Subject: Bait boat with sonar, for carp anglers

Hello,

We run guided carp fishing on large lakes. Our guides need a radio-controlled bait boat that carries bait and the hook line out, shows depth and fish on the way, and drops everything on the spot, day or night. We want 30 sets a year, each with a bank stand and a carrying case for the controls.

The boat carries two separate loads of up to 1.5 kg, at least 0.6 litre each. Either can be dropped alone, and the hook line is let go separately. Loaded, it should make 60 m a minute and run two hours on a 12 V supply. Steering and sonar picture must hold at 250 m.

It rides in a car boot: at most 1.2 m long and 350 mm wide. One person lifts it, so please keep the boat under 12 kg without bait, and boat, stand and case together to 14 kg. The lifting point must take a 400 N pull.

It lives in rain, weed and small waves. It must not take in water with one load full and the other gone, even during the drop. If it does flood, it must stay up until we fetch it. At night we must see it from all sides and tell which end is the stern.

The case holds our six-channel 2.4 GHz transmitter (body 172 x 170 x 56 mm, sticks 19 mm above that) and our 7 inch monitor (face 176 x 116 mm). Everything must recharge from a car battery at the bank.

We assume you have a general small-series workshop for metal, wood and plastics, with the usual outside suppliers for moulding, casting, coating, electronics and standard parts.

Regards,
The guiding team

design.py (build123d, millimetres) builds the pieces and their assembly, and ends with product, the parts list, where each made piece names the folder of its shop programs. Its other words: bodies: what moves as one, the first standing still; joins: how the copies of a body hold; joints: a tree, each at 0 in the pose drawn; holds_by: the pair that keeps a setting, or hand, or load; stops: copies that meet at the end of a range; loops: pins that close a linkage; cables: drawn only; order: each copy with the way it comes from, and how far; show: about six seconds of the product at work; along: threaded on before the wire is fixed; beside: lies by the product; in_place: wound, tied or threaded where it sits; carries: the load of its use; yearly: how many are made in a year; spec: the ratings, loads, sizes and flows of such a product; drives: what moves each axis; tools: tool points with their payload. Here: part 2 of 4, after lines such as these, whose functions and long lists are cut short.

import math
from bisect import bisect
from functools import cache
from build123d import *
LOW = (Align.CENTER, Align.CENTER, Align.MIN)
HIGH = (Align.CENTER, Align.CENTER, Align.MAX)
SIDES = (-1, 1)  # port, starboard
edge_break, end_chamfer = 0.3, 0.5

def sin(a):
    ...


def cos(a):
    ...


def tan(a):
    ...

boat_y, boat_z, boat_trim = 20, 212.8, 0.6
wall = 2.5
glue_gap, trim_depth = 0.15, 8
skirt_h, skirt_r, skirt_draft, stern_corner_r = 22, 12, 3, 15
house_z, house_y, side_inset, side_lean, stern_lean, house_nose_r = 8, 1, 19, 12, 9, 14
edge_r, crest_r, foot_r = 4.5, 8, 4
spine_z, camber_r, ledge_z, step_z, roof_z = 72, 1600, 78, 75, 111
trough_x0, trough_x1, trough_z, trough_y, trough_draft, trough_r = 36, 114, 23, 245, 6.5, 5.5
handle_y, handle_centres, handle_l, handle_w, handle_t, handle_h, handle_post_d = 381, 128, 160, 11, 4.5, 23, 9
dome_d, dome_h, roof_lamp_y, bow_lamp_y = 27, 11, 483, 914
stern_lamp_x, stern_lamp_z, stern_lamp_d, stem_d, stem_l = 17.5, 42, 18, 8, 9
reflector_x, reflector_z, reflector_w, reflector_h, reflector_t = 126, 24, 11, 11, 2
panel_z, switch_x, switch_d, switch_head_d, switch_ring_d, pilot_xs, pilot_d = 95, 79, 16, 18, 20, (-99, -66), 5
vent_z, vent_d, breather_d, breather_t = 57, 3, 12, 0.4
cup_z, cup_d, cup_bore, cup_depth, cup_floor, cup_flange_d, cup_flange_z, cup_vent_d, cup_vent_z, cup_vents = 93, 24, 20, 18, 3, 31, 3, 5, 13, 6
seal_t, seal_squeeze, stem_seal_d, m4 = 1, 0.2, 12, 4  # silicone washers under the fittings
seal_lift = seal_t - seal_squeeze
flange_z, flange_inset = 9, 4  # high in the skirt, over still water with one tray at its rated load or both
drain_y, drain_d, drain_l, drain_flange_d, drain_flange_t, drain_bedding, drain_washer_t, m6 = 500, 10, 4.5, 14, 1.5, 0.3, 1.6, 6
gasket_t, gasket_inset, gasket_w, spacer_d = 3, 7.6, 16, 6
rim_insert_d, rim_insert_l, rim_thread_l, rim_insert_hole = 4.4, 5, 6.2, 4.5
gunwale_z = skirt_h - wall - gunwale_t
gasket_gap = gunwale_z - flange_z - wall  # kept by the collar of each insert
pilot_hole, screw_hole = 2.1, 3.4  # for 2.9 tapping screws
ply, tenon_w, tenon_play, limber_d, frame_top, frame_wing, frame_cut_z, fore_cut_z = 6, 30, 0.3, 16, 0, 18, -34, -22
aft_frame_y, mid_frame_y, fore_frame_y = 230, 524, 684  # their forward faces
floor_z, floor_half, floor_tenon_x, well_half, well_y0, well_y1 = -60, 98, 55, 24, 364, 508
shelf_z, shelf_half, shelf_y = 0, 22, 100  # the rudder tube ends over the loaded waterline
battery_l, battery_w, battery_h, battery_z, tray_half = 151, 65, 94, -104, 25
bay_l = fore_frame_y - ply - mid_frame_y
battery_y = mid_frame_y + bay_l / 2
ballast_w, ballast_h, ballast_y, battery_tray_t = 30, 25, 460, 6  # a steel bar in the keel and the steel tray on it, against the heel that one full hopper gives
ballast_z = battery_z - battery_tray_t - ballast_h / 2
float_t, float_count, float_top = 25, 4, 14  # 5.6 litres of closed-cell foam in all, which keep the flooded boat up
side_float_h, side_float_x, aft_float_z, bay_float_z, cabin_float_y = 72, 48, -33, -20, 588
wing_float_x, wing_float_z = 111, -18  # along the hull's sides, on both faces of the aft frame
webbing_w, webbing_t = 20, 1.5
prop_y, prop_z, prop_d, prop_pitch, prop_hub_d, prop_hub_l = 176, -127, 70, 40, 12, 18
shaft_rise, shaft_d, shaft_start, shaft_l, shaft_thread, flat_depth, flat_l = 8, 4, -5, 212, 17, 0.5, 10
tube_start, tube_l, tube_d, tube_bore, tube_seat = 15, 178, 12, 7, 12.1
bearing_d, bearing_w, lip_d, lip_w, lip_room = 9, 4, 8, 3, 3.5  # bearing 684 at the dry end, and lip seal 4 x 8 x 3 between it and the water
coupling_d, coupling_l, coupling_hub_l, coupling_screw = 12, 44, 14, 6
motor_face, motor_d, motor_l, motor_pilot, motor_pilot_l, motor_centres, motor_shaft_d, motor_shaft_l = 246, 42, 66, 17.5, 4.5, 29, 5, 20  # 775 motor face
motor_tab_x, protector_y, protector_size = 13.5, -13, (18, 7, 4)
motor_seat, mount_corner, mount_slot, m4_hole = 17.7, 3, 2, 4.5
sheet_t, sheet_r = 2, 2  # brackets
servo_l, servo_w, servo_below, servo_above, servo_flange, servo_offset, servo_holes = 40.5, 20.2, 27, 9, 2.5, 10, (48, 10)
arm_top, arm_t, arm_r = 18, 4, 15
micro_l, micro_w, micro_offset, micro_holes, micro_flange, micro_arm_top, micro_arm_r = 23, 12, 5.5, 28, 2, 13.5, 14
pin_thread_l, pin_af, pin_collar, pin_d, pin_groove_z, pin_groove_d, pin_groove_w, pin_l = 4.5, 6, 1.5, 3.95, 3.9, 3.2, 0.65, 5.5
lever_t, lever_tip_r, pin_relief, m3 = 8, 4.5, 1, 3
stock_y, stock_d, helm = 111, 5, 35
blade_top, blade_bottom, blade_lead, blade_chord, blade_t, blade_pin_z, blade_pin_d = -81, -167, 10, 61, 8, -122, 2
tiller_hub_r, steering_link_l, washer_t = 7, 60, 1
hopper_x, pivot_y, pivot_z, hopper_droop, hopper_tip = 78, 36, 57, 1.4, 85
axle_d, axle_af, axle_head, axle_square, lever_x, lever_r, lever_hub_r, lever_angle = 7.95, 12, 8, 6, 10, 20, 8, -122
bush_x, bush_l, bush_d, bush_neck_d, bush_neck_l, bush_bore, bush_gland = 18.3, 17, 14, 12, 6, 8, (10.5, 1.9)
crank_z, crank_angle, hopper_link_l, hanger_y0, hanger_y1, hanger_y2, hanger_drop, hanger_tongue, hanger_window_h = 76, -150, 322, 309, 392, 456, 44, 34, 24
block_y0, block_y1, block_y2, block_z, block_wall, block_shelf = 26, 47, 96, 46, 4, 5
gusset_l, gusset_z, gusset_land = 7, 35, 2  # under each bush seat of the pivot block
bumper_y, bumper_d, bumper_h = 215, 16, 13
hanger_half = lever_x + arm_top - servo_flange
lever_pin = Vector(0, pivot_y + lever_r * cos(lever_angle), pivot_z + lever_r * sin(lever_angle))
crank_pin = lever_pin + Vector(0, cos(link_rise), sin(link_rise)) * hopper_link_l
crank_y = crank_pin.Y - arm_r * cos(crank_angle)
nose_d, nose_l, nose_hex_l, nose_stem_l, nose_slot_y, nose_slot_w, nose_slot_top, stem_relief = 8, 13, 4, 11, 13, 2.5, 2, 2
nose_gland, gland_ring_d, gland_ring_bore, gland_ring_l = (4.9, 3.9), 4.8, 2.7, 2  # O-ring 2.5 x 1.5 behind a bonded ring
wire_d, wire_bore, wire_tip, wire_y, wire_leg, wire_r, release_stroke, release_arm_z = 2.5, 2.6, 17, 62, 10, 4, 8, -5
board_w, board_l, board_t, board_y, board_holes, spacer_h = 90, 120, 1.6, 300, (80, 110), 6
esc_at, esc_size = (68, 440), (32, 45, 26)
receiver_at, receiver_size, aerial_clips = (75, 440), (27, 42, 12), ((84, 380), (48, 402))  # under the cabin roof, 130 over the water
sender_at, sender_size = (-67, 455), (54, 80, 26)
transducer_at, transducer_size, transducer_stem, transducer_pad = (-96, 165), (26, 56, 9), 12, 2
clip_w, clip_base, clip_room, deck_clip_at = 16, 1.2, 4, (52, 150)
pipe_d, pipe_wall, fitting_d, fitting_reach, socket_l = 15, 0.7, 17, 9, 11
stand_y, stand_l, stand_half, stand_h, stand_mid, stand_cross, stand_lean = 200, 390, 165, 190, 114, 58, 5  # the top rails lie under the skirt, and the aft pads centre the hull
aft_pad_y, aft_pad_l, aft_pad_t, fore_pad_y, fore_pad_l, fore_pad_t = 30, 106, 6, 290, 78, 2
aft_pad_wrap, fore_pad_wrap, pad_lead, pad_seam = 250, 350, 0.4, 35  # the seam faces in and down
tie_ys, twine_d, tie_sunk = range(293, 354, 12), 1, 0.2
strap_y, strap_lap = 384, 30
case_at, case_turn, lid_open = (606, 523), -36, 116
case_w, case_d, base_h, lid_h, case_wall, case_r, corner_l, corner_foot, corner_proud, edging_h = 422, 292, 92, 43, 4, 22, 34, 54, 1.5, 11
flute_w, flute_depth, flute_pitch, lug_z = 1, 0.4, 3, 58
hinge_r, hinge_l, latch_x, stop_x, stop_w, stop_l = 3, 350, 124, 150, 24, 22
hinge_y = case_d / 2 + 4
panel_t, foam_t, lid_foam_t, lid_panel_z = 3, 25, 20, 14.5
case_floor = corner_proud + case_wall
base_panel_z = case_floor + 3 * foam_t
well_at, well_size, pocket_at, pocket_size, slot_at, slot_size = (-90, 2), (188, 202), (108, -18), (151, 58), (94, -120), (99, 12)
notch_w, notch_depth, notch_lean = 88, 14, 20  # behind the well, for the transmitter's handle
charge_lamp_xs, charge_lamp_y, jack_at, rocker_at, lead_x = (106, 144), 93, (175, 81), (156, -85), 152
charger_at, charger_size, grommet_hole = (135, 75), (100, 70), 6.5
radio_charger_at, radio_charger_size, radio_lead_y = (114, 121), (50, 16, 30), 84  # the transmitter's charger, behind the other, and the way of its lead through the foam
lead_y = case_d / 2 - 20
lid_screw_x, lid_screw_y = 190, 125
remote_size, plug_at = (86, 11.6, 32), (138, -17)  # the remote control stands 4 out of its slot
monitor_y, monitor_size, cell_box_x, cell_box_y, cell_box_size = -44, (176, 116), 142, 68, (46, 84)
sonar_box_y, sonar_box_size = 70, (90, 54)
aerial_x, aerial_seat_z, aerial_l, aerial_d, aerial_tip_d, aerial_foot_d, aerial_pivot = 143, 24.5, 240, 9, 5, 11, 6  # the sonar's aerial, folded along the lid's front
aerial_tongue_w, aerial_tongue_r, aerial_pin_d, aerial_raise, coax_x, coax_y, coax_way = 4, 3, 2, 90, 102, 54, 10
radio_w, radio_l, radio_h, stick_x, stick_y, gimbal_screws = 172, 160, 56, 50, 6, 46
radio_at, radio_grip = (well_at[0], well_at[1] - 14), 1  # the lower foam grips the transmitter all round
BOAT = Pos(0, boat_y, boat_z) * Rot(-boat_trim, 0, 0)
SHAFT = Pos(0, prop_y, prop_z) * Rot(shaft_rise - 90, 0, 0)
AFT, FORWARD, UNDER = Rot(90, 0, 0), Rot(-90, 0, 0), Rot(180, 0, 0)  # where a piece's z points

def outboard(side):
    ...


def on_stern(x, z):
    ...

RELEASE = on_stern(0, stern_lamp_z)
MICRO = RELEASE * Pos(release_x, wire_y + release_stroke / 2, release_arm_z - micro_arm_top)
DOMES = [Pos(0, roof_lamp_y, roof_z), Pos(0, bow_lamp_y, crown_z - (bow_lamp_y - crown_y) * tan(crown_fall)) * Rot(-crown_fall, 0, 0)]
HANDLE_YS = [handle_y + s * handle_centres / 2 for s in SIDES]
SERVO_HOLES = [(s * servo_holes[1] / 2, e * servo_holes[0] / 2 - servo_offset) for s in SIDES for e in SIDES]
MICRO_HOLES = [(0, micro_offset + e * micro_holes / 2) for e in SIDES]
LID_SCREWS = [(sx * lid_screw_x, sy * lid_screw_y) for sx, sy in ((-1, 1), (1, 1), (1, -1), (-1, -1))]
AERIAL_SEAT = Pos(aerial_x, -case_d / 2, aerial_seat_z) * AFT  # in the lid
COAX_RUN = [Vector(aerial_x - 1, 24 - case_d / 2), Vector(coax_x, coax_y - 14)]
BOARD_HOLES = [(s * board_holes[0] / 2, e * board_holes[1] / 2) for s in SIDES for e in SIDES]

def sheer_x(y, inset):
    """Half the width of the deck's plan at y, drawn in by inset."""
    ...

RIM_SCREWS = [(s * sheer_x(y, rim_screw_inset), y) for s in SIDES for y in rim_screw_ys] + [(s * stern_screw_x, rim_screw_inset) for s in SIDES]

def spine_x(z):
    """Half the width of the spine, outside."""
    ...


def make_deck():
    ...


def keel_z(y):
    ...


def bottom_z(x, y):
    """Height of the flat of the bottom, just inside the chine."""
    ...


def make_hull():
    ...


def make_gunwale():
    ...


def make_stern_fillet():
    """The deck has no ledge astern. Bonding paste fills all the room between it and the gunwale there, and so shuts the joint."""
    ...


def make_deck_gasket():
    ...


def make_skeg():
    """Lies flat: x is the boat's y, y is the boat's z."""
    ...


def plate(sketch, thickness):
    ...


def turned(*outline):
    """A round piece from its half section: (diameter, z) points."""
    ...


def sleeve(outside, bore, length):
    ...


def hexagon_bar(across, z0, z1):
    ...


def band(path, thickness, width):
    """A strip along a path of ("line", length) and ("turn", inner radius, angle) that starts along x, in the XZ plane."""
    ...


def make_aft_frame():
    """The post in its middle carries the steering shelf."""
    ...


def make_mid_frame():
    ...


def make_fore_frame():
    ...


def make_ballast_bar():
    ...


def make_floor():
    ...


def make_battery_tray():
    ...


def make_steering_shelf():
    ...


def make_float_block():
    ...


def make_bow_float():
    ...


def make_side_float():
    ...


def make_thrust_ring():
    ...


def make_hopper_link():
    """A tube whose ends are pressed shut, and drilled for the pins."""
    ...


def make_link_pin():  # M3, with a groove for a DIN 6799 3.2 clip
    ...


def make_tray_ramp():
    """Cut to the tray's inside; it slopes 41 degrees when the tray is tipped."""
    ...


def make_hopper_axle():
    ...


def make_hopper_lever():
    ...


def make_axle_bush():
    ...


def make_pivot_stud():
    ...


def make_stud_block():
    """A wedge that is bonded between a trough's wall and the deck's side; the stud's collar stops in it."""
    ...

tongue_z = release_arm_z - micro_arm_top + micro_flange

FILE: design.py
def make_pivot_block():
    """Bonded into the spine: seats for both bushes, and a shelf for the release servo."""
    inner = lambda z: spine_x(z) - wall / cos(trough_draft) - glue_gap
    top, low = spine_z - wall - 0.5, 5
    shelf = Plane(RELEASE).offset(tongue_z)
    with BuildPart() as block:
        with BuildSketch(Plane.XZ.offset(-block_y0)) as section:
            Polygon((inner(low), low), (inner(top), top), (-inner(top), top), (-inner(low), low), align=None)
            chamfer(section.vertices().group_by(Axis.Y)[-1], 2)
        extrude(amount=block_y0 - block_y2)
        with BuildSketch(Plane.YZ):
            Polygon((block_y0, block_z), (block_y1 - gusset_l, block_z), (block_y1 - gusset_land, gusset_z), (block_y1, gusset_z), (block_y1, low),
                    (block_y2, low), (block_y2, block_z), (block_y1, top), (block_y0, top), align=None)
        extrude(amount=trough_x0, both=True, mode=Mode.INTERSECT)
        split(bisect_by=shelf)
        with Locations((0, block_y0, block_z - 20)):
            Box(2 * bush_x + 0.4, block_y1 - block_y0 + 1, pivot_z + lever_hub_r + 1 - block_z + 20, align=(Align.CENTER, Align.MIN, Align.MIN), mode=Mode.SUBTRACT)
        with BuildPart(mode=Mode.SUBTRACT):
            with BuildSketch(Plane.XZ.offset(-block_y1)):
                Polygon((inner(low) - block_wall, low), (inner(top + 1) - block_wall, top + 1), (block_wall - inner(top + 1), top + 1), (block_wall - inner(low), low), align=None)
            extrude(amount=block_y1 - block_y2)
            split(bisect_by=shelf.offset(block_shelf))
        with Locations(*[Pos(s * bush_x, pivot_y, pivot_z) * outboard(s) for s in SIDES]):
            Cylinder(bush_neck_d / 2 + 0.1, bush_l, align=LOW, mode=Mode.SUBTRACT)
            with Locations((0, 0, bush_neck_l)):
                Cylinder(bush_d / 2 + 0.1, bush_l, align=LOW, mode=Mode.SUBTRACT)
        with BuildSketch(Plane(MICRO)):
            with Locations((0, micro_offset)):
                Rectangle(micro_w + 0.6, micro_l + 0.3)
            with Locations((-micro_arm_r / 2 - 4.5, -3)):
                RectangleRounded(micro_arm_r + 1, 12, 2)
            with Locations(*MICRO_HOLES):
                Circle(0.8)
        extrude(amount=8, mode=Mode.SUBTRACT)
    return block.part


def hanger_path():
    leg = hanger_drop - sheet_r - sheet_t
    return [("line", leg), ("turn", sheet_r, -90), ("line", 2 * (hanger_half - sheet_t - sheet_r)), ("turn", sheet_r, -90), ("line", leg)]


hanger_top = roof_z - wall - ply


def hanger_top_plan():
    with BuildSketch() as plan:
        with Locations((0, (hanger_y0 + 10 + hanger_y2) / 2)):
            RectangleRounded(hanger_tongue, hanger_y2 - hanger_y0 - 10, 5)
    return plan.sketch


def servo_window():
    with BuildSketch() as window:
        RectangleRounded(servo_l + 0.5, hanger_window_h, 1)
        with GridLocations(*servo_holes, 2, 2):
            Circle(screw_hole / 2)
    return window.sketch


def make_servo_hanger():
    """Hangs under the roof pad on the handle's screws, and backs them; its top is z = 0."""
    with BuildPart() as hanger:
        with Locations(Pos(sheet_t - hanger_half, (hanger_y0 + hanger_y1) / 2, -hanger_drop) * Rot(0, -90, 0)):
            add(band(hanger_path(), sheet_t, hanger_y1 - hanger_y0))
        extrude(hanger_top_plan(), amount=sheet_t, dir=(0, 0, -1))
        with Locations(*[(0, y) for y in HANDLE_YS]):
            Cylinder(m4_hole / 2, 3 * sheet_t, mode=Mode.SUBTRACT)
        with BuildSketch(Plane.YZ):
            with Locations((crank_y - servo_offset, crank_z - hanger_top)):
                add(servo_window())
        extrude(amount=2 * hanger_half, both=True, mode=Mode.SUBTRACT)
    return hanger.part


# ---------------------------------------------------------------- rig release and small fittings


def nose_outline():
    tip, corners, (gland_d, gland_l) = nose_hex_l + nose_l, axle_af / cos(30) + 0.1, nose_gland
    return [(gland_d, -nose_stem_l), (stem_d - 1.4, -nose_stem_l), (stem_d, 0.7 - nose_stem_l), (stem_d, -stem_relief), (stem_d - 1.4, -stem_relief), (stem_d - 1.4, 0), (corners, 0), (corners, nose_hex_l - 0.6),
            (axle_af - 0.2, nose_hex_l), (nose_d, nose_hex_l), (nose_d, tip - 1), (nose_d - 2, tip), (wire_bore, tip), (wire_bore, gland_l - nose_stem_l), (gland_d, gland_l - nose_stem_l)]


def make_release_nose():
    """The loop of the rig lies in the slot, and the pin shuts it in. M8 x 1 stem."""
    with BuildPart() as nose:
        add(turned(*nose_outline()))
        add(hexagon_bar(axle_af, -nose_stem_l, nose_hex_l + nose_l), mode=Mode.INTERSECT)
        with Locations((0, nose_slot_top, nose_slot_y)):
            Box(2 * nose_d, nose_d, nose_slot_w, align=(Align.CENTER, Align.MAX, Align.CENTER), mode=Mode.SUBTRACT)
    return nose.part


def make_release_pin():
    with BuildPart() as pin:
        with BuildLine():
            FilletPolyline((0, -wire_tip, 0), (0, wire_y, 0), (0, wire_y, -wire_leg), radius=wire_r)
        with BuildSketch(Plane.XZ.offset(wire_tip)):
            Circle(wire_d / 2)
        sweep()
        chamfer(pin.faces().sort_by(Axis.Y)[0].edges(), edge_break)
    return pin.part


def make_gland_ring():
    return sleeve(gland_ring_d, gland_ring_bore, gland_ring_l)


def make_socket_well():
    """Its mouth lies flush with the deck at z = 0, and its flange is bonded underneath."""
    bottom, under = -cup_depth - cup_floor, -cup_flange_z - 2
    with BuildPart() as well:
        add(turned((cup_bore + 1, 0), (cup_d, 0), (cup_d, -cup_flange_z), (cup_flange_d, -cup_flange_z), (cup_flange_d, under), (cup_d, under), (cup_d, bottom),
                   (stem_d + 0.3, bottom), (stem_d + 0.3, -cup_depth), (cup_bore, -cup_depth), (cup_bore, -0.5)))
        with PolarLocations(0, cup_vents):
            with Locations(Pos(0, 0, -cup_vent_z) * outboard(1)):
                Cylinder(cup_vent_d / 2, cup_d, align=LOW, mode=Mode.SUBTRACT)
    return well.part


def make_reflector():
    with BuildSketch() as reflector:
        RectangleRounded(reflector_w, reflector_h, 1.5)
    return plate(reflector.sketch, reflector_t)


def make_switch_ring():
    return sleeve(switch_ring_d, switch_d, seal_t)


def make_stem_seal():
    return sleeve(stem_seal_d, stem_d, seal_t)


def make_post_seal():
    return sleeve(handle_post_d, m4, seal_t)


def make_power_board():
    with BuildSketch() as board:
        Rectangle(board_w, board_l)
        with Locations(*BOARD_HOLES):
            Circle(1.6, mode=Mode.SUBTRACT)
    return plate(board.sketch, board_t)


# ---------------------------------------------------------------- stand and strap

PIPES = {"Lower leg": stand_mid, "Upper leg": stand_h - stand_mid, "Rail": stand_l, "Sill end": stand_cross, "Sill": stand_l - 2 * stand_cross, "Cross tube": 2 * stand_half}


def make_pipe(name):
    return sleeve(pipe_d, pipe_d - 2 * pipe_wall, PIPES[name] - 2 * fitting_reach)


def make_lower_leg():
    return make_pipe("Lower leg")


def make_upper_leg():
    return make_pipe("Upper leg")


def make_rail():
    return make_pipe("Rail")


def make_sill_end():
    return make_pipe("Sill end")


def make_sill():
    return make_pipe("Sill")


def make_cross_tube():
    return make_pipe("Cross tube")


def on_stand(side, along, up):
    """A place in a side frame of the stand."""
    return Pos(side * stand_half, stand_y, fitting_d / 2) * Rot(0, -side * stand_lean, 0) * Pos(0, along, up)


def pad_path(wrap):
    return [("line", pad_lead), ("turn", pipe_d / 2, -wrap)]


def make_aft_pad():
    return band(pad_path(aft_pad_wrap), aft_pad_t, aft_pad_l)


def make_fore_pad():
    return band(pad_path(fore_pad_wrap), fore_pad_t, fore_pad_l)


def strap_path():
    """From the middle of the roof over the skirt, and round the middle rail, where the end is fastened back."""
    rail = (BOAT.inverse() * on_stand(1, strap_y + boat_y - stand_y, stand_mid)).position
    edge = sheer_x(strap_y, side_inset) - (roof_z - skirt_h) * tan(side_lean)
    bends = [(Vector(edge - edge_r * tan(45 - side_lean / 2), roof_z - edge_r), edge_r),
             (Vector(sheer_x(strap_y, 0) - skirt_r / cos(skirt_draft) - (skirt_h - skirt_r) * tan(skirt_draft), skirt_h - skirt_r), skirt_r),
             (Vector(rail.X, rail.Z), pipe_d / 2)]
    path, heading = [("line", bends[0][0].X)], 0
    for (a, ra), (b, rb) in zip(bends, bends[1:]):
        gap = b - a
        way = math.degrees(math.atan2(gap.Y, gap.X) + math.asin((rb - ra) / gap.length))
        path += [("turn", ra, way - heading), ("line", math.sqrt(gap.length ** 2 - (rb - ra) ** 2))]
        heading = way
    close, r = 35, 6
    reach = (pipe_d / 2 * (1 + cos(close)) - 0.1 - (r + webbing_t) * (1 - cos(close))) / sin(close)
    return path + [("turn", pipe_d / 2, -180 - close), ("line", reach), ("turn", r, close), ("line", strap_lap)]


def make_strap():
    with BuildPart() as strap:
        add(band(strap_path(), webbing_t, webbing_w))
        mirror(about=Plane.YZ)
    return strap.part


# ---------------------------------------------------------------- panels and linings of the case


def lining():
    with BuildSketch() as sheet:
        RectangleRounded(case_w - 2 * case_wall - 0.6, case_d - 2 * case_wall - 0.6, case_r - case_wall)
    return sheet.sketch


def radio_well():
    with BuildSketch() as well:
        with Locations(well_at):
            RectangleRounded(*well_size, 12)
            with Locations((0, (well_size[1] + notch_depth) / 2)):
                Trapezoid(notch_w, notch_depth, 90 - notch_lean)
    return well.sketch


def make_base_panel():
    with BuildSketch() as panel:
        add(lining())
        add(radio_well(), mode=Mode.SUBTRACT)
        for at, size in ((pocket_at, pocket_size), (slot_at, slot_size)):
            with Locations(at):
                SlotOverall(*size, mode=Mode.SUBTRACT)
        with Locations(*[(x, charge_lamp_y) for x in charge_lamp_xs]):
            Circle(pilot_d / 2 + 0.05, mode=Mode.SUBTRACT)
        with Locations((lead_x, lead_y)):
            Circle(grommet_hole / 2, mode=Mode.SUBTRACT)
        with Locations(jack_at):
            Circle(stem_d / 2 + 0.1, mode=Mode.SUBTRACT)
        with Locations(rocker_at):
            Rectangle(19.2, 12.9, mode=Mode.SUBTRACT)
    return plate(panel.sketch, panel_t)


def make_case_pad():
    return plate(lining(), foam_t)


def case_foam():
    """A layer of foam, with room for the leads, the charger and the switch's wire."""
    with BuildSketch() as foam:
        add(lining())
        with Locations(pocket_at):
            SlotOverall(*pocket_size, mode=Mode.SUBTRACT)
        with Locations((charger_at[0] + 5, charger_at[1] + 10)):
            RectangleRounded(charger_size[0] + 16, charger_size[1] + 24, 8, mode=Mode.SUBTRACT)
        with Locations((rocker_at[0], (rocker_at[1] + charger_at[1]) / 2)):
            SlotCenterToCenter(charger_at[1] - rocker_at[1], 28, rotation=90, mode=Mode.SUBTRACT)
    return foam.sketch


def make_lower_insert():
    with BuildSketch() as foam:
        add(case_foam())
        with Locations(radio_at):
            add(radio_plan(radio_grip), mode=Mode.SUBTRACT)
    return plate(foam.sketch, foam_t)


def make_case_insert():
    with BuildSketch() as foam:
        add(case_foam())
        add(radio_well(), mode=Mode.SUBTRACT)
        with Locations(slot_at):
            RectangleRounded(remote_size[0] - 2 * radio_grip, slot_size[1] + 6, 3, mode=Mode.SUBTRACT)
        with Locations((43, radio_lead_y)):  # from the chargers' room to the transmitter's well
            SlotOverall(96, 8, mode=Mode.SUBTRACT)
    return plate(foam.sketch, foam_t)


def lid_windows():
    with BuildSketch() as windows:
        with Locations((0, monitor_y)):
            RectangleRounded(monitor_size[0] + 0.6, monitor_size[1] + 0.6, 2)
        with Locations(*[(s * cell_box_x, cell_box_y) for s in SIDES]):
            RectangleRounded(cell_box_size[0] - 3.4, cell_box_size[1] - 3.4, 2)
    return windows.sketch


def make_lid_panel():
    with BuildSketch() as panel:
        add(lining())
        add(lid_windows(), mode=Mode.SUBTRACT)
        with Locations((lead_x, lead_y)):
            Circle(grommet_hole / 2, mode=Mode.SUBTRACT)
        with Locations(*LID_SCREWS):
            Circle(screw_hole / 2, mode=Mode.SUBTRACT)
    return plate(panel.sketch, panel_t)


def make_lid_block():
    """Takes a corner screw of the lid's panel, across the grain."""
    with BuildPart() as block:
        Box(lid_foam_t, lid_foam_t, lid_foam_t, align=LOW)
        with Locations(Pos(0, 0, lid_foam_t / 2) * AFT):
            Hole(pilot_hole / 2, lid_foam_t)
    return block.part


def make_lid_insert():
    with BuildSketch() as foam:
        add(lining())
        add(lid_windows(), mode=Mode.SUBTRACT)
        with Locations((0, sonar_box_y)):
            RectangleRounded(2 * cell_box_x, sonar_box_size[1] + 1, 2, mode=Mode.SUBTRACT)
            Rectangle(20, sonar_box_y - monitor_y, align=(Align.CENTER, Align.MAX), mode=Mode.SUBTRACT)
        with Locations((lead_x, lead_y - 10)):
            SlotCenterToCenter(20, 14, rotation=90, mode=Mode.SUBTRACT)
        with Locations((aerial_x, -case_d / 2)):  # room for the aerial's nut, and a way for its coax to the receiver
            RectangleRounded(20, 60, 4, mode=Mode.SUBTRACT)
        SlotArc(Edge.make_line(*COAX_RUN), coax_way, mode=Mode.SUBTRACT)
        with GridLocations(2 * lid_screw_x + lid_foam_t, 2 * lid_screw_y + lid_foam_t, 2, 2):
            Rectangle(2 * lid_foam_t + 1, 2 * lid_foam_t + 1, mode=Mode.SUBTRACT)
    return plate(foam.sketch, lid_foam_t)


# ---------------------------------------------------------------- bought fasteners, seals and bearings


def make_tapping_screw(d, length, head_d, head_h):
    with BuildPart() as screw:
        add(turned((0, -length), (0.2 * d, -length), (d, 0.8 * d - length), (d, 0), (head_d, 0), (head_d, 0.55 * head_h), (0.66 * head_d, head_h), (0, head_h)))
        with BuildSketch(Plane.XY.offset(head_h)):
            Rectangle(0.5 * head_d, 0.6)
            Rectangle(0.6, 0.5 * head_d)
        extrude(amount=-0.55 * head_h, mode=Mode.SUBTRACT)
    return screw.part


def make_button_screw(d, length, head_d=None):
    head_d, head_h = head_d or 1.9 * d, 0.55 * d
    with BuildPart() as screw:
        with BuildSketch(Plane.XZ):
            with BuildLine():
                Polyline((0.385 * d, head_h), (0, head_h), (0, -length), (0.385 * d, -length), (d / 2, 0.12 * d - length), (d / 2, 0), (head_d / 2, 0), (head_d / 2, 0.15 * head_h))
                RadiusArc((head_d / 2, 0.15 * head_h), (0.385 * d, head_h), -d)
            make_face()
        revolve(axis=Axis.Z)
        add(hexagon_bar(0.63 * d, 0.35 * head_h, head_h), mode=Mode.SUBTRACT)
    return screw.part


def make_set_screw(length):
    with BuildPart() as screw:
        add(turned((0, -length), (2.3, -length), (3, 0.36 - length), (3, 0), (0, 0)))
        add(hexagon_bar(1.5, -1.56, 0), mode=Mode.SUBTRACT)
    return screw.part


def make_nut(d, across, height):
    c, corners = (across / cos(30) - across) / 2 * 0.8, across / cos(30) + 0.02
    with BuildPart() as nut:
        add(turned((d, 0), (across - 0.02, 0), (corners, c), (corners, height - c), (across - 0.02, height), (d, height)))
        add(hexagon_bar(across, 0, height), mode=Mode.INTERSECT)
    return nut.part


def make_nylon_nut():
    with BuildPart() as nut:
        add(make_nut(m3, 5.5, 2.4))
        add(turned((m3, 2.4), (5.2, 2.4), (5.2, 3.5), (4.4, 4), (m3, 4)))
    return nut.part


def make_clip():
    with BuildPart() as clip:
        with BuildSketch():
            Circle(3.5)
            Circle(pin_groove_d / 2, mode=Mode.SUBTRACT)
            Polygon((0, -1.3), (1, -1.3), (4, -1.6), (4, 1.6), (1, 1.3), (0, 1.3), align=None, mode=Mode.SUBTRACT)
        extrude(amount=0.6)
    return clip.part


def make_o_ring(bore):
    with BuildPart() as ring:
        Torus(bore / 2 + 0.75, 0.75)
    return ring.part


def make_lip_seal():
    """As sold: its rubber skin is over the size of the seat, and its lip under that of the shaft."""
    return turned((lip_d + 0.15, 0), (lip_d + 0.15, lip_w), (shaft_d + 2, lip_w), (shaft_d - 0.3, lip_w / 2), (shaft_d + 2, 0))


def make_grommet():
    flange, bore = grommet_hole + 3, 3
    return turned((bore, -1.5), (flange - 1, -1.5), (flange, 0), (grommet_hole, 0), (grommet_hole, panel_t), (flange, panel_t), (flange - 1, panel_t + 1.5), (bore, panel_t + 1.5))


def make_cable_clip():
    """The leads run along y, under a hook."""
    top = clip_base + clip_room
    with BuildPart() as clip:
        add(make_box((clip_w, clip_w, clip_base)))
        with BuildSketch(Plane.XZ):
            Polygon((-5.5, 0), (-4, 0), (-4, top), (4, top), (4, clip_base + 0.8), (5.5, clip_base + 1.5), (5.5, top + 1.2), (-5.5, top + 1.2), align=None)
        extrude(amount=4, both=True)
    return clip.part


def make_insert():
    return turned((3, 0), (4, 0), (4, -4), (3, -4))


def make_rim_insert():
    """Closed at the top; the collar hangs under z = 0."""
    floor = rim_thread_l - gasket_gap
    return turned((m3, -gasket_gap), (spacer_d, -gasket_gap), (spacer_d, 0), (rim_insert_d, 0), (rim_insert_d, rim_insert_l), (0, rim_insert_l), (0, floor), (m3, floor))


def make_drain_insert():
    return turned((m6, -drain_flange_t), (drain_flange_d, -drain_flange_t), (drain_flange_d, 0), (drain_d, 0), (drain_d, drain_l), (m6, drain_l))


def make_pad_tie():
    """A turn of twine, drawn tight into a fore pad."""
    with BuildPart() as tie:
        Torus(pipe_d / 2 + fore_pad_t - tie_sunk, twine_d / 2)
    return tie.part


def make_cross_pin():
    with BuildPart() as pin:
        add(sleeve(blade_pin_d, blade_pin_d - 0.8, blade_t))
        Box(0.2, blade_pin_d, blade_t, align=(Align.CENTER, Align.MIN, Align.MIN), mode=Mode.SUBTRACT)
    return pin.part


def make_bumper():
    return turned((0, 0), (bumper_d, 0), (bumper_d - 3, bumper_h - 1), (bumper_d - 5, bumper_h), (0, bumper_h))


# ---------------------------------------------------------------- bought drives


def make_motor():
    bore = motor_shaft_d + 0.2
    with BuildPart() as motor:
        add(turned((bore, -motor_pilot_l), (motor_pilot, -motor_pilot_l), (motor_pilot, 0), (motor_d - 2, 0), (motor_d, 1), (motor_d, motor_l), (15, motor_l), (15, motor_l + 4), (0, motor_l + 4), (0, 12), (bore, 12)))
        with GridLocations(motor_centres, 0, 2, 1):
            Cylinder(m4 / 2, 5, align=LOW, mode=Mode.SUBTRACT)
        with Locations((0, 0, motor_l)):
            with GridLocations(2 * motor_tab_x, 0, 2, 1):
                Box(0.6, 4.8, 6, align=LOW)
    return motor.part


def make_motor_rotor():
    with BuildPart() as rotor:
        add(turned((0, -motor_shaft_l), (motor_shaft_d, -motor_shaft_l), (motor_shaft_d, 11.9), (0, 11.9)))
        with Locations((0, flat_depth - motor_shaft_d / 2, -motor_shaft_l)):
            Box(motor_shaft_d, 2, flat_l, align=(Align.CENTER, Align.MAX, Align.MIN), mode=Mode.SUBTRACT)
    return rotor.part


def make_coupling():
    """Two hubs, and a link between two cardan joints, which takes up angle and offset."""
    hub, far = coupling_hub_l, coupling_l - coupling_hub_l
    with BuildPart() as coupling:
        add(turned((shaft_d, 0), (coupling_d, 0), (coupling_d, hub), (7, hub + 1), (10, hub + 4), (10, far - 4), (7, far - 1), (coupling_d, far), (coupling_d, coupling_l),
                   (motor_shaft_d, coupling_l), (motor_shaft_d, far + 0.5), (0, far + 0.5), (0, hub - 0.5), (shaft_d, hub - 0.5)))
        with Locations(*[Pos(0, 0, z) * AFT for z in (coupling_screw, coupling_l - coupling_screw)]):
            Cylinder(m3 / 2, coupling_d, align=LOW, mode=Mode.SUBTRACT)
    return coupling.part


def make_propeller():
    """Four left-handed blades of even pitch, so that running ahead tightens the M4 insert in the hub."""
    stations = [(4.5, 8, 2.6), (12, 13, 2.2), (20, 18, 1.9), (27, 19, 1.6), (32, 14, 1.3), (prop_d / 2, 5, 0.8)]  # radius, chord, thickness
    with BuildPart() as blade:
        for r, chord, t in stations:
            with BuildSketch(Plane.YZ.offset(r) * Rot(0, 0, -math.degrees(math.atan(prop_pitch / (2 * math.pi * r))))):
                with BuildLine():
                    for s in SIDES:
                        ThreePointArc((s * chord / 2, 0), (0, s * t / 2), (-s * chord / 2, 0))
                make_face()
        loft()
    h = prop_hub_l / 2
    with BuildPart() as propeller:
        add(turned((0, -h - 11), (3, -h - 10), (8, -h - 5), (prop_hub_d, 2 - h), (prop_hub_d, h - 1), (prop_hub_d - 2, h), (shaft_d, h), (shaft_d, shaft_start - 2), (0, shaft_start - 2)))
        with PolarLocations(0, 4, start_angle=22):
            add(blade.part)
    return propeller.part


def make_servo():
    """The output stands on the z axis, and the lugs' underside on z = 0."""
    with BuildPart() as servo:
        with BuildSketch(Plane.XY.offset(-servo_below)):
            with Locations((0, -servo_offset)):
                RectangleRounded(servo_w, servo_l, 1.5)
        extrude(amount=servo_below + servo_above)
        with BuildSketch():
            with Locations((0, -servo_offset)):
                RectangleRounded(servo_w - 1.2, servo_holes[0] + 6.5, 1.5)
            with Locations(*SERVO_HOLES):
                Circle(screw_hole / 2, mode=Mode.SUBTRACT)
        extrude(amount=servo_flange)
        Cylinder(6.5, servo_above + 2, align=LOW)
        with Locations((0, 0, 5)):
            Cylinder(3, 10, align=LOW, mode=Mode.SUBTRACT)
    return servo.part


def make_servo_arm():
    with BuildPart() as arm:
        add(turned((0, 5.1), (5.9, 5.1), (5.9, servo_above + 2.2), (10, servo_above + 2.2), (10, arm_top), (0, arm_top)))
        with BuildSketch(Plane.XY.offset(arm_top)):
            with Locations((arm_r / 2, 0)):
                SlotCenterToCenter(arm_r, 7)
            with Locations((arm_r, 0)):
                Circle(1.5, mode=Mode.SUBTRACT)
        extrude(amount=-arm_t)
    return arm.part


def make_micro_servo():
    with BuildPart() as servo:
        with Locations((0, micro_offset, -16)):
            Box(micro_w, micro_l, 22.5, align=LOW)
        with BuildSketch():
            with Locations((0, micro_offset)):
                Rectangle(micro_w, micro_holes + 5)
            with Locations(*MICRO_HOLES):
                Circle(1.2, mode=Mode.SUBTRACT)
        extrude(amount=micro_flange)
        Cylinder(5.6, 10, align=LOW)
        with Locations((0, 0, 5)):
            Cylinder(2.45, 6, align=LOW, mode=Mode.SUBTRACT)
    return servo.part


def make_micro_arm():
    with BuildPart() as arm:
        add(turned((0, 5.1), (4.8, 5.1), (4.8, 10.2), (7, 10.2), (7, micro_arm_top), (0, micro_arm_top)))
        with BuildSketch(Plane.XY.offset(micro_arm_top)):
            with Locations((micro_arm_r / 2, 0)):
                SlotCenterToCenter(micro_arm_r + 1, 6)
            with Locations((micro_arm_r, 0)):
                SlotCenterToCenter(1, wire_d + 0.1, mode=Mode.SUBTRACT)
        extrude(amount=-2)
    return arm.part


# ---------------------------------------------------------------- bought electrics and fittings


def make_box(size, r=2):
    with BuildPart() as box:
        with BuildSketch():
            RectangleRounded(size[0], size[1], r)
        extrude(amount=size[2])
    return box.part


def make_battery():
    with BuildPart() as battery:
        Box(battery_w, battery_l, battery_h, align=LOW)
        fillet(battery.edges().filter_by(Axis.Y), 2)
        with Locations(*[(s * 22, 12 - battery_l / 2, battery_h) for s in SIDES]):
            Box(6.3, 0.8, 6, align=LOW)
    return battery.part


def make_battery_strap():
    """Round the battery, its tray and the ballast."""
    x, under, low = battery_w / 2, ballast_w / 2, -battery_tray_t - ballast_h
    with BuildPart() as strap:
        with BuildSketch(Plane.XZ) as loop:
            half = [(under, low), (tray_half, -battery_tray_t), (x, 0), (x, battery_h)]
            Polygon(*half, *[(-a, b) for a, b in half[::-1]], align=None)
            inside = loop.sketch
            offset(amount=webbing_t)
            add(inside, mode=Mode.SUBTRACT)
        extrude(amount=webbing_w / 2, both=True)
    return strap.part


def make_speed_controller():
    with BuildPart() as controller:
        add(make_box(esc_size))
        with Locations((0, 0, esc_size[2])):
            with GridLocations(4, 0, 7, 1):
                Box(2.4, esc_size[1], 8, align=HIGH, mode=Mode.SUBTRACT)
    return controller.part


def make_sonar_sender():
    w, l, h = sender_size
    with BuildPart() as sender:
        Box(w, l, h, align=LOW)
        chamfer(sender.edges().filter_by(Axis.Y), 4)
        with Locations(Pos(-12, -l / 2, h / 2) * AFT):
            Cylinder(5.5, 8, align=LOW)
        with Locations((12, l / 2 - 10, h)):
            add(turned((0, 0), (9, 0), (9, 30), (6, 50), (6, 108), (0, 110)))
    return sender.part


def transducer_plan():
    with BuildSketch() as plan:
        Ellipse(transducer_size[0] / 2, transducer_size[1] / 2)
    return plan.sketch


def make_transducer():
    with BuildPart() as transducer:
        extrude(transducer_plan(), amount=-transducer_size[2])
        fillet(transducer.faces().sort_by(Axis.Z)[0].edges(), 3)
        Cylinder(transducer_stem / 2, 24, align=LOW)
    return transducer.part


def make_transducer_pad():
    with BuildSketch() as pad:
        add(transducer_plan())
        Circle(transducer_stem / 2, mode=Mode.SUBTRACT)
    return plate(pad.sketch, transducer_pad)


def make_dome_lamp():
    with BuildPart() as lamp:
        add(turned((0, -stem_l), (stem_d, -stem_l), (stem_d, 0), (dome_d, 0), (dome_d, dome_h), (0, dome_h)))
        fillet(lamp.faces().sort_by(Axis.Z)[-1].edges(), 2.5)
    return lamp.part


def make_lamp_bezel():
    d = stern_lamp_d
    return turned((0, -stem_l), (stem_d, -stem_l), (stem_d, 0), (d, 0), (d, 2), (d - 1.5, 2.6), (d - 1.5, 1), (4, 1), (4, 4), (2, 5), (0, 5))

def make_lamp_lens():
    d = stern_lamp_d - 1.5
    return turned((4, 1), (d, 1), (d, 3), (d - 3, 4), (4, 4))


def make_main_switch():
    """Latching push switch under a domed cap."""
    r = switch_head_d / 2
    with BuildPart() as switch:
        with BuildSketch(Plane.XZ):
            with BuildLine():
                Polyline((0, 13), (0, -22), (switch_d / 2 - 1, -22), (switch_d / 2 - 1, -10), (switch_d / 2, -10), (switch_d / 2, 0), (r, 0), (r, 13 - r))
                RadiusArc((r, 13 - r), (0, 13), -r)
            make_face()
        revolve(axis=Axis.Z)
    return switch.part


def make_led():
    with BuildPart() as led:
        add(turned((0, 0), (5.8, 0), (5.8, 1), (pilot_d, 1), (pilot_d, 8.6), (0, 8.6)))
        fillet(led.faces().sort_by(Axis.Z)[-1].edges(), 2.45)
        Box(3, 0.5, 4, align=HIGH)
    return led.part


def make_jack():
    with BuildPart() as jack:
        add(turned((0, -13), (6.5, -13), (6.5, -8), (stem_d, -8), (stem_d, 0), (10, 0), (10, 2), (5.6, 2), (5.6, -7), (2, -7), (2, 1), (0, 1)))
    return jack.part


def make_socket_cap():
    """A bung, 0.4 over the well's bore, with a tab to pull."""
    d = cup_bore + 0.4
    with BuildPart() as cap:
        add(turned((d - 5, -7), (d - 1.4, -7), (d, -5.5), (d, 0), (cup_d + 4, 0), (cup_d + 3, 2), (0, 2), (0, -1), (d - 5, -1)))
        with BuildSketch(Plane.XY.offset(2)):
            with Locations((0, cup_d / 2 + 3)):
                SlotOverall(14, 8, rotation=90)
        extrude(amount=-1)
    return cap.part


def make_breather():
    return turned((0, 0), (breather_d, 0), (breather_d, breather_t), (0, breather_t))


def make_charging_plug():
    """5.5 x 2.1 barrel plug, whose tip points to +z."""
    with BuildPart() as plug:
        add(make_box((10, 10, 26), 2.5))
        add(turned((0, 26), (5.5, 26), (5.5, 35.5), (2.1, 35.5), (2.1, 27), (0, 27)))
    return plug.part


def make_rocker():
    with BuildPart() as rocker:
        Box(19, 12.7, 11, align=HIGH)
        Box(21, 15, 2, align=LOW)
        with BuildSketch(Plane.XZ):
            Polygon((-8.3, 2), (8.3, 2), (8.3, 2.4), (0, 3), (-8.3, 5.1), align=None)
        extrude(amount=5, both=True)
        with Locations((0, 0, -11)):
            with GridLocations(7, 0, 2, 1):
                Box(0.8, 4.8, 6.1, align=HIGH)
    return rocker.part


def make_handle():
    """A bow handle on two posts, tapped M4."""
    with BuildPart() as handle:
        with BuildSketch(Plane.YZ):
            with BuildLine():
                ThreePointArc((-handle_l / 2, 5), (0, handle_h), (handle_l / 2, 5))
                ThreePointArc((-handle_l / 2, 2.5), (0, handle_h - handle_t), (handle_l / 2, 2.5))
                for s in SIDES:
                    Line((s * handle_l / 2, 5), (s * handle_l / 2, 2.5))
            make_face()
        extrude(amount=handle_w / 2, both=True)
        fillet(handle.edges().filter_by(GeomType.CIRCLE), 1)
        with GridLocations(0, handle_centres, 1, 2):
            Cylinder(handle_post_d / 2, 10, align=LOW)
            Cylinder(2, 7.5, align=LOW, mode=Mode.SUBTRACT)
    return handle.part


def make_elbow():
    """Sockets open toward +y and +z."""
    r, bore = fitting_d / 2, pipe_d / 2
    with BuildPart() as elbow:
        with BuildSketch(Plane.XY.offset(fitting_reach)):
            Circle(r)
            Circle(bore - pipe_wall, mode=Mode.SUBTRACT)
        revolve(axis=Axis((0, fitting_reach, fitting_reach), (1, 0, 0)), revolution_arc=90)
        with Locations(Pos(0, 0, fitting_reach), Pos(0, fitting_reach, 0) * FORWARD):
            add(sleeve(fitting_d, pipe_d + 0.1, socket_l))
    return elbow.part


def make_tee():
    """The run lies along z; the branch points to +y."""
    arms = (Location(), UNDER, FORWARD)
    with BuildPart() as tee:
        Cylinder(fitting_d / 2, 2 * (fitting_reach + socket_l))
        with Locations(FORWARD):
            Cylinder(fitting_d / 2 - 0.05, fitting_reach + socket_l, align=LOW)
            Cylinder(pipe_d / 2 - pipe_wall - 0.5, fitting_reach, align=LOW, mode=Mode.SUBTRACT)
        Cylinder(pipe_d / 2 - pipe_wall, 2 * fitting_reach, mode=Mode.SUBTRACT)
        with Locations(*[arm * Pos(0, 0, fitting_reach) for arm in arms]):
            Cylinder(pipe_d / 2 + 0.05, socket_l, align=LOW, mode=Mode.SUBTRACT)
    return tee.part


# ---------------------------------------------------------------- the bought case and what lies in it

CORNERS = [Pos(sx * case_w / 2, sy * case_d / 2) * Rot(0, 0, turn) for sx, sy, turn in ((1, 1, 0), (-1, 1, 90), (-1, -1, 180), (1, -1, 270))]


def case_shell(height):
    """A tray of panels and edging, open at z = height, without its corner posts."""
    with BuildPart() as shell:
        with BuildSketch(Plane.XY.offset(corner_proud)):
            RectangleRounded(case_w, case_d, case_r)
        extrude(amount=height - corner_proud)
        for z in (corner_proud, height - edging_h):
            with BuildSketch(Plane.XY.offset(z)):
                RectangleRounded(case_w + 2, case_d + 2, case_r + 1)
            extrude(amount=edging_h)
            with BuildSketch(*[Plane.XY.offset(z + edging_h / 2 + k * flute_pitch) for k in (-1, 0, 1)]):
                RectangleRounded(case_w + 4, case_d + 4, case_r + 2)
                RectangleRounded(case_w + 2 - 2 * flute_depth, case_d + 2 - 2 * flute_depth, case_r + 1 - flute_depth, mode=Mode.SUBTRACT)
            extrude(amount=flute_w / 2, both=True, mode=Mode.SUBTRACT)
        with BuildSketch(Plane.XY.offset(case_floor)):
            RectangleRounded(case_w - 2 * case_wall, case_d - 2 * case_wall, case_r - case_wall)
        extrude(amount=height, mode=Mode.SUBTRACT)
        with Locations(*CORNERS):
            add(corner_room(height), mode=Mode.SUBTRACT)
    return shell.part


def corner_room(height):
    foot = min(30, height - edging_h - 2)
    with BuildPart() as room:
        with BuildSketch(Plane.XZ.offset(-5)):
            Polygon((5, 0), (5, height), (-corner_l, height), (-corner_l, foot), (-corner_foot, edging_h + 2), (-corner_foot, 0), align=None)
        extrude(amount=corner_l + 5)
        mirror(about=Plane(origin=(0, 0, 0), z_dir=(1, -1, 0)))
    return room.part


def make_case_corner(height):
    with BuildPart() as corner:
        with BuildSketch():
            with Locations((-case_w / 2, -case_d / 2)):
                RectangleRounded(case_w + 2 * corner_proud, case_d + 2 * corner_proud, case_r + corner_proud)
        extrude(amount=height)
        fillet(corner.faces().sort_by(Axis.Z)[0].edges(), 4)
        with BuildSketch(Plane.XY.offset(case_floor)):
            with Locations((-case_w / 2, -case_d / 2)):
                RectangleRounded(case_w - 2 * case_wall, case_d - 2 * case_wall, case_r - case_wall)
        extrude(amount=height, mode=Mode.SUBTRACT)
        add(corner_room(height), mode=Mode.INTERSECT)
    return corner.part


def knuckles(places, z, rise):
    """Every other knuckle of the hinge, on a leaf along the back edging."""
    step = hinge_l / 7
    with BuildPart() as hinge:
        for k in places:
            with BuildSketch(Plane.YZ.offset(k * step - hinge_l / 2 + 0.1)):
                with Locations((hinge_y, z)):
                    Circle(hinge_r - 0.2)
                Polygon((case_d / 2, z + rise * 0.5), (hinge_y, z + rise * 0.5), (case_d / 2 + 1.5, z + rise * 8), (case_d / 2, z + rise * 8), align=None)
            extrude(amount=step - 0.2)
    return hinge.part


def make_case_base():
    lean = lid_open - 90
    tip = Vector(hinge_y, base_h) + Vector(cos(lean), -sin(lean)) * stop_l
    with BuildPart() as base:
        add(case_shell(base_h))
        add(knuckles((0, 2, 4, 6), base_h, -1))
        for s in SIDES:  # the hinge's stops
            with BuildSketch(Plane.YZ.offset(s * stop_x)):
                Polygon((case_d / 2, base_h - 1), (hinge_y, base_h), (tip.X, tip.Y), (tip.X, tip.Y - 2), (case_d / 2, tip.Y - 12), align=None)
            extrude(amount=stop_w / 2, both=True)
    return base.part


def make_case_lid():
    """Shut, with its rim on z = 0."""
    with BuildPart() as lid:
        with Locations(Pos(0, 0, lid_h) * Rot(0, 180, 0)):
            add(case_shell(lid_h))
        add(knuckles((1, 3, 5), 0, 1))
        with Locations(*[(s * stop_x, (case_d / 2 + hinge_y) / 2, hinge_r + 1) for s in SIDES]):
            Box(stop_w, hinge_y - case_d / 2, stop_l - hinge_r, align=LOW)
        with Locations(AERIAL_SEAT):  # drilled when the aerial is fitted
            Cylinder(stem_d / 2 + 0.1, case_wall, align=HIGH, mode=Mode.SUBTRACT)
    return lid.part


def make_case_handle():
    """Hangs down the front; z points out of the case."""
    with BuildPart() as handle:
        with BuildSketch(Plane.XY.offset(1)):
            with BuildSketch(mode=Mode.ADD) as loop:
                Polygon((-60, 0), (-53, -72), (53, -72), (60, 0), align=None)
                fillet(loop.vertices(), 18)
            with BuildSketch(mode=Mode.SUBTRACT) as opening:
                with BuildLine():
                    Polyline((-42, -59), (-45, -14), (45, -14), (42, -59))
                    ThreePointArc((42, -59), (0, -52), (-42, -59))
                make_face()
                fillet(opening.vertices(), 7)
        extrude(amount=13)
        fillet(handle.faces().sort_by(Axis.Z)[-1].edges(), 5)
        with Locations(*[(s * 38, -7, 14) for s in SIDES]):  # seams between the bail and its fixed bar
            Box(0.8, 16, 6, align=HIGH, mode=Mode.SUBTRACT)
        with Locations((0, -7, 0)):
            Box(76, 12, 2, align=LOW)
    return handle.part


def make_case_latch():
    with BuildPart() as latch:
        with BuildSketch():
            with Locations((0, -12)):
                RectangleRounded(38, 22, 4)
        extrude(amount=1.5)
        with BuildSketch(Plane.YZ):
            Polygon((-2, 1), (-2, 9), (-20, 10), (-42, 13), (-42, 11), (-20, 1), align=None)
        extrude(amount=10, both=True)
        with BuildLine() as bail:
            FilletPolyline((-9, -18, 5), (-14, -18, 5), (-10, -76, 3), (10, -76, 3), (14, -18, 5), (9, -18, 5), radius=3)
        with BuildSketch(Plane.YZ.offset(-9)):
            with Locations((-18, 5)):
                Circle(1.1)
        sweep(path=bail.wire())
        with Locations(*[(s * 15, -7, 1.5) for s in SIDES]):
            Sphere(2.2, arc_size1=0, align=LOW)
        with Locations((0, -10, 7)):
            Cylinder(3, 5, align=LOW, mode=Mode.SUBTRACT)
    return latch.part


def make_case_catch():
    with BuildPart() as catch:
        with BuildSketch():
            RectangleRounded(38, 9, 3)
        extrude(amount=1.5)
        with BuildSketch(Plane.YZ):
            Polygon((-4, 1), (0, 1), (0, 7), (4, 8), (4, 10), (-4, 10), align=None)
        extrude(amount=7, both=True)
        with Locations(*[(s * 14, 0, 1.5) for s in SIDES]):
            Sphere(2.2, arc_size1=0, align=LOW)
    return catch.part


def make_aerial_foot():
    """A fork on an M8 x 1 stem; the floor and the back of its slot stop the rod."""
    r, reach = aerial_foot_d / 2, aerial_tongue_r + 0.02
    with BuildPart() as foot:
        add(turned((0, -stem_l), (stem_d, -stem_l), (stem_d, 0), (aerial_foot_d, 0), (aerial_foot_d, aerial_pivot), (0, aerial_pivot)))
        with Locations((0, 0, aerial_pivot)):
            Sphere(r, arc_size1=0, align=LOW)
        with Locations((reach, 0, aerial_pivot - reach)):
            Box(aerial_foot_d, aerial_tongue_w + 0.1, aerial_foot_d, align=(Align.MAX, Align.CENTER, Align.MIN), mode=Mode.SUBTRACT)
        with Locations(Pos(0, 0, aerial_pivot) * AFT):
            Cylinder(aerial_pin_d / 2, 2 * aerial_tongue_w)
    return foot.part


def make_aerial_rod():
    """Along z from its pivot."""
    root = aerial_foot_d / 2 + 1
    with BuildPart() as rod:
        add(turned((0, root), (aerial_d - 2, root), (aerial_d, root + 1), (aerial_d, aerial_l / 4), (aerial_tip_d, aerial_l), (0, aerial_l)))
        fillet(rod.faces().sort_by(Axis.Z)[-1].edges(), 2)
        with BuildSketch(Plane.XZ):
            with Locations((0, root)):
                SlotCenterToCenter(2 * root, 2 * aerial_tongue_r, rotation=90)
            Circle(aerial_pin_d / 2 + 0.02, mode=Mode.SUBTRACT)
        extrude(amount=aerial_tongue_w / 2, both=True)
    return rod.part


def make_strap_lug():
    """A riveted plate with an eye, for a shoulder strap."""
    with BuildPart() as lug:
        add(make_box((24, 16, 1.2), 3))
        with Locations(Pos(0, 0, 4.2) * Rot(0, 90, 0)):
            Torus(2.8, 1.2)
        with Locations(*[(s * 8, 0, 1.2) for s in SIDES]):
            Sphere(2.2, arc_size1=0, align=LOW)
    return lug.part


def radio_plan(inset=0):
    w, l = radio_w / 2, radio_l / 2
    with BuildSketch() as plan:
        Polygon((-w, -l), (w, -l), (w, l - 22), (34, l - 6), (26, l + 10), (-26, l + 10), (-34, l - 6), (-w, l - 22), align=None)
        fillet(plan.vertices(), 8)
        if inset:
            offset(amount=-inset)
    return plan.sketch


def make_radio():
    """Two-stick transmitter, on its back."""
    w, l = radio_w / 2, radio_l / 2
    with BuildPart() as radio:
        extrude(radio_plan(), amount=radio_h, dir=(0, 0, 1))
        fillet(radio.faces().sort_by(Axis.Z)[-1].edges(), 5)
        with Locations((0, -57, radio_h)):
            Box(38, 24, 1.5, align=HIGH, mode=Mode.SUBTRACT)
        with Locations(*[(x, y, radio_h) for x in (-36, 42) for y in (-50, -64)]):
            Cylinder(4, 2, align=LOW)
        with Locations(Pos(0, l - 2, radio_h - 6) * Rot(-50, 0, 0)):
            add(turned((0, 0), (12, 0), (12, 12), (5, 15), (5, 36), (0, 37)))
        with Locations(*[Pos(s * (w - 12), l - 26, radio_h - 8) * Rot(-50, 0, 0) for s in SIDES]):
            Cylinder(1.8, 24, align=LOW)
        with BuildLine() as bar:
            FilletPolyline((-44, l - 14, 38), (-38, l + 28, 38), (38, l + 28, 38), (44, l - 14, 38), radius=8)
        with BuildSketch(Plane(bar.wire() @ 0, z_dir=bar.wire() % 0)):
            Circle(2.5)
        sweep(path=bar.wire())
    return radio.part


def make_radio_face():
    """The transmitter's bright plate, with the gimbals' rings and their screws."""
    sticks = [(s * stick_x, stick_y) for s in SIDES]
    with BuildPart() as face:
        with BuildSketch():
            with Locations((0, stick_y - 4)):
                RectangleRounded(2 * stick_x + 60, 74, 12)
            with Locations((0, stick_y + 38)):
                RectangleRounded(60, 36, 8)
            with Locations(*sticks):
                Circle(26, mode=Mode.SUBTRACT)
                with Locations((0, -35)):
                    Rectangle(26, 4, mode=Mode.SUBTRACT)
            with Locations(*[(s * 15, stick_y) for s in SIDES]):
                Rectangle(4, 26, mode=Mode.SUBTRACT)
            with Locations((0, stick_y + 46)):
                SlotOverall(40, 9, mode=Mode.SUBTRACT)
        extrude(amount=3)
        with Locations(*sticks):
            add(sleeve(58, 52, 5))
            with GridLocations(gimbal_screws, gimbal_screws, 2, 2):
                Cylinder(4.5, 5, align=LOW)
                with Locations((0, 0, 2)):
                    Cylinder(2.6, 3, align=LOW, mode=Mode.SUBTRACT)
                    Sphere(2.2, arc_size1=0, align=LOW)
        with Locations((0, stick_y + 2, 3), (0, stick_y - 24, 3)):
            Cylinder(6, 3, align=LOW)
    return face.part


def make_radio_stick():
    return turned((0, 0), (4, 0), (4, 9), (8, 10), (8, 18), (0, 19))


def make_monitor():
    """7 inch screen; its face is z = 0."""
    w, h = monitor_size
    with BuildPart() as monitor:
        with BuildSketch():
            RectangleRounded(w, h, 3)
        extrude(amount=-panel_t - lid_foam_t)
        with Locations((0, 8, 0)):
            Box(152, 86, 1.5, align=HIGH, mode=Mode.SUBTRACT)
        with Locations((0, 12 - h / 2, 0)):
            with GridLocations(18, 0, 7, 1):
                Box(12, 4, 0.6, align=LOW)
            with Locations((w / 2 - 11, 0)):  # the remote control's eye
                Sphere(2, arc_size1=0, align=LOW)
    return monitor.part


def make_cell_box():
    w, h = cell_box_size
    with BuildPart() as box:
        with BuildSketch():
            RectangleRounded(w, h, 3)
        extrude(amount=1.5)
        with BuildSketch():
            RectangleRounded(w - 4, h - 4, 2)
        extrude(amount=-panel_t - lid_foam_t)
        with Locations((0, h / 2 - 7, 1.5)):
            Cylinder(1.5, 8, align=HIGH, mode=Mode.SUBTRACT)
    return box.part


def make_battery_clip():
    with BuildPart() as clip:
        with BuildSketch(Plane.XZ) as side:
            Polygon((-38, 0), (38, 0), (38, 8), (10, 20), (-14, 20), (-38, 40), align=None)
            fillet(side.vertices(), 2)
        extrude(amount=7, both=True)
    return clip.part


# ---------------------------------------------------------------- places


def facing(at, z_dir, x_dir):
    return Plane(at, x_dir, z_dir).location


def slope(angle):
    return Vector(0, cos(angle), sin(angle))


def across(x):
    return Vector(x, 0, 0)


def wrapped(side, wrap):
    return Rot(0, side * pad_seam - wrap / 2, 0) * Pos(-pad_lead, 0, pipe_d / 2)


PIVOT, CRANK, UP = Vector(0, pivot_y, pivot_z), Vector(0, crank_y, crank_z), Vector(0, 0, 1)
LEVERS = [facing(PIVOT + across(x), across(1), slope(lever_angle)) for x in (-lever_x - lever_t, lever_x)]
HOPPER_SERVOS = [Pos(CRANK + across(s * (lever_x + arm_top))) * outboard(-s) for s in SIDES]
BUSHES = [Pos(PIVOT + across(s * bush_x)) * outboard(s) for s in SIDES]
LINK_PINS = [*[facing((arm_r, y, shelf_z + arm_top), UP, across(-1)) for y in (stock_y, stock_y + steering_link_l)],
             *[facing(pin + across(s * lever_x), across(-s), UP) for s in SIDES for pin in (lever_pin, crank_pin)]]
STEMS = [*DOMES, *[on_stern(x, stern_lamp_z) * AFT for x in (-stern_lamp_x, stern_lamp_x, 0)]]
SEATED = [place * Pos(0, 0, seal_lift) for place in STEMS]
CABLE_CLIPS = [*[Pos(x, y, hanger_top) * Rot(0, 0, 90 * k) * UNDER for k, (x, y) in enumerate(aerial_clips)], *[Pos(s * deck_clip_at[0], deck_clip_at[1], trough_z - wall) * UNDER for s in SIDES]]
SIDE_FLOATS = [*[Pos(s * (side_float_x + k * float_t) - float_t / 2, y, z) * Plane.YZ.location
                 for k in (0, 1) for y, z in ((aft_frame_y - ply - bay_l / 2, aft_float_z), (battery_y, bay_float_z)) for s in SIDES],
               *[Pos(0, cabin_float_y, step_z - wall - k * float_t) for k in (1, 2)],
               *[Pos(s * wing_float_x - float_t / 2, y, wing_float_z) * Plane.YZ.location for y in (aft_frame_y - ply - bay_l / 2, aft_frame_y + bay_l / 2) for s in SIDES]]
BEARING = SHAFT * Pos(0, 0, tube_start + tube_l - bearing_w)
PROTECTOR = SHAFT * Pos(0, protector_y, motor_face + motor_l)
DRAIN = Pos(0, drain_y, keel_z(drain_y) - drain_bedding)
sonar_x, sonar_y = transducer_at
sonar_lean = math.degrees(math.atan(bottom_z(sonar_x + 1, sonar_y) - bottom_z(sonar_x, sonar_y)))
TRANSDUCER = Pos(sonar_x, sonar_y, bottom_z(sonar_x, sonar_y)) * Rot(0, -sonar_lean, 0)
pad_squeeze = 0.3
board_z = floor_z + spacer_h

CASE = Pos(*case_at) * Rot(0, 0, case_turn)
LID = CASE * Pos(0, hinge_y, base_h) * Rot(-lid_open, 0, 0) * Pos(0, -hinge_y, 0)
RADIO = CASE * Pos(*radio_at, case_floor + foam_t)
AERIAL = LID * AERIAL_SEAT
PLUG = Pos(*plug_at, case_floor + foam_t + 5) * outboard(1)
CELL_BOXES = [LID * Pos(s * cell_box_x, cell_box_y, lid_panel_z) * UNDER for s in SIDES]
CLIPS = [Pos(pocket_at[0] - 12, pocket_at[1] + y, case_floor + foam_t) for y in (12, -10)]
panel_top = base_panel_z + panel_t

if __name__ == "__main__":
    board_screw, wood_screw, micro_screw = [make_tapping_screw(*size) for size in ((2.9, 16, 5.5, 2.4), (2.9, 9.5, 5.5, 2.4), (2.2, 6.5, 4.2, 1.8))]
    m3_screw, m4_screw, short_set_screw, long_set_screw = make_button_screw(3, 6), make_button_screw(4, 16), make_set_screw(4), make_set_screw(5)
    rim_screw, rim_insert, motor_screw, ramp, stud_block = make_button_screw(3, 8), make_rim_insert(), make_button_screw(4, 6), make_tray_ramp(), make_stud_block()
    stem_nut, stem_seal, post_seal, clip, link_pin, insert = make_nut(8, 13, 4), make_stem_seal(), make_post_seal(), make_clip(), make_link_pin(), make_insert()
    shelf_screw, hanger_screw, servo_nut, cable_clip, grommet = make_button_screw(3, 14), make_button_screw(3, 10), make_nylon_nut(), make_cable_clip(), make_grommet()
    servo, servo_arm, hopper_link, lever, axle, bush, stud = make_servo(), make_servo_arm(), make_hopper_link(), make_hopper_lever(), make_hopper_axle(), make_axle_bush(), make_pivot_stud()
    thrust_ring, axle_seal = make_thrust_ring(), make_o_ring(8)
    dome, bezel, lens, led, jack, reflector, bumper = make_dome_lamp(), make_lamp_bezel(), make_lamp_lens(), make_led(), make_jack(), make_reflector(), make_bumper()
    float_block, bow_float, side_float = make_float_block(), make_bow_float(), make_side_float()
    spacer, sonar_pad = sleeve(spacer_d, 3.2, spacer_h), make_transducer_pad()
    elbow, tee, aft_pad, fore_pad, pad_tie = make_elbow(), make_tee(), make_aft_pad(), make_fore_pad(), make_pad_tie()
    lower_leg, upper_leg, rail, sill_end, sill, cross_tube = make_lower_leg(), make_upper_leg(), make_rail(), make_sill_end(), make_sill(), make_cross_tube()
    base_corner, lid_corner, latch, catch = make_case_corner(base_h), make_case_corner(lid_h), make_case_latch(), make_case_catch()
    lid_block, lug, cell_box, stick, battery_clip = make_lid_block(), make_strap_lug(), make_cell_box(), make_radio_stick(), make_battery_clip()
    assembly = Compound(children=[
        BOAT * make_hull(),  # Hull-1
        BOAT * make_deck(),  # Deck-1
        BOAT * Pos(0, 0, gunwale_z) * make_gunwale(),  # Gunwale-1
        BOAT * make_stern_fillet(),  # Stern fillet-1
        BOAT * Pos(0, 0, gunwale_z - (gasket_gap + gasket_t) / 2) * make_deck_gasket(),  # Deck gasket-1
        *[BOAT * Pos(x, y, gunwale_z) * rim_insert for x, y in RIM_SCREWS],  # Rim insert
        *[BOAT * Pos(x, y, flange_z) * UNDER * rim_screw for x, y in RIM_SCREWS],  # Rim screw
        BOAT * Plane.YZ.location * make_skeg(),  # Skeg-1
        BOAT * DRAIN * make_drain_insert(),  # Drain insert-1
        BOAT * DRAIN * Pos(0, 0, -drain_flange_t - drain_washer_t) * sleeve(12, 6.4, drain_washer_t),  # Drain washer-1
        BOAT * DRAIN * Pos(0, 0, -drain_flange_t - drain_washer_t) * UNDER * make_button_screw(m6, 8, 10.5),  # Drain screw-1
        BOAT * Pos(0, aft_frame_y, 0) * AFT * make_aft_frame(),  # Aft frame-1
        BOAT * Pos(0, mid_frame_y, 0) * AFT * make_mid_frame(),  # Mid frame-1
        BOAT * Pos(0, fore_frame_y, 0) * AFT * make_fore_frame(),  # Fore frame-1
        BOAT * Pos(0, 0, floor_z - ply) * make_floor(),  # Floor-1
        BOAT * Pos(0, fore_frame_y, ballast_z) * AFT * make_ballast_bar(),  # Ballast bar-1
        BOAT * Pos(0, battery_y, battery_z - battery_tray_t) * make_battery_tray(),  # Battery tray-1
        BOAT * Pos(0, 0, shelf_z - ply) * make_steering_shelf(),  # Steering shelf-1
        *[BOAT * Pos(0, fore_frame_y + (k + 1) * float_t, 0) * AFT * float_block for k in range(float_count)],  # Float block
        *[BOAT * Pos(0, fore_frame_y + (float_count + k + 1) * float_t, 0) * AFT * bow_float for k in range(float_count)],  # Bow float
        *[BOAT * place * side_float for place in SIDE_FLOATS],  # Side float
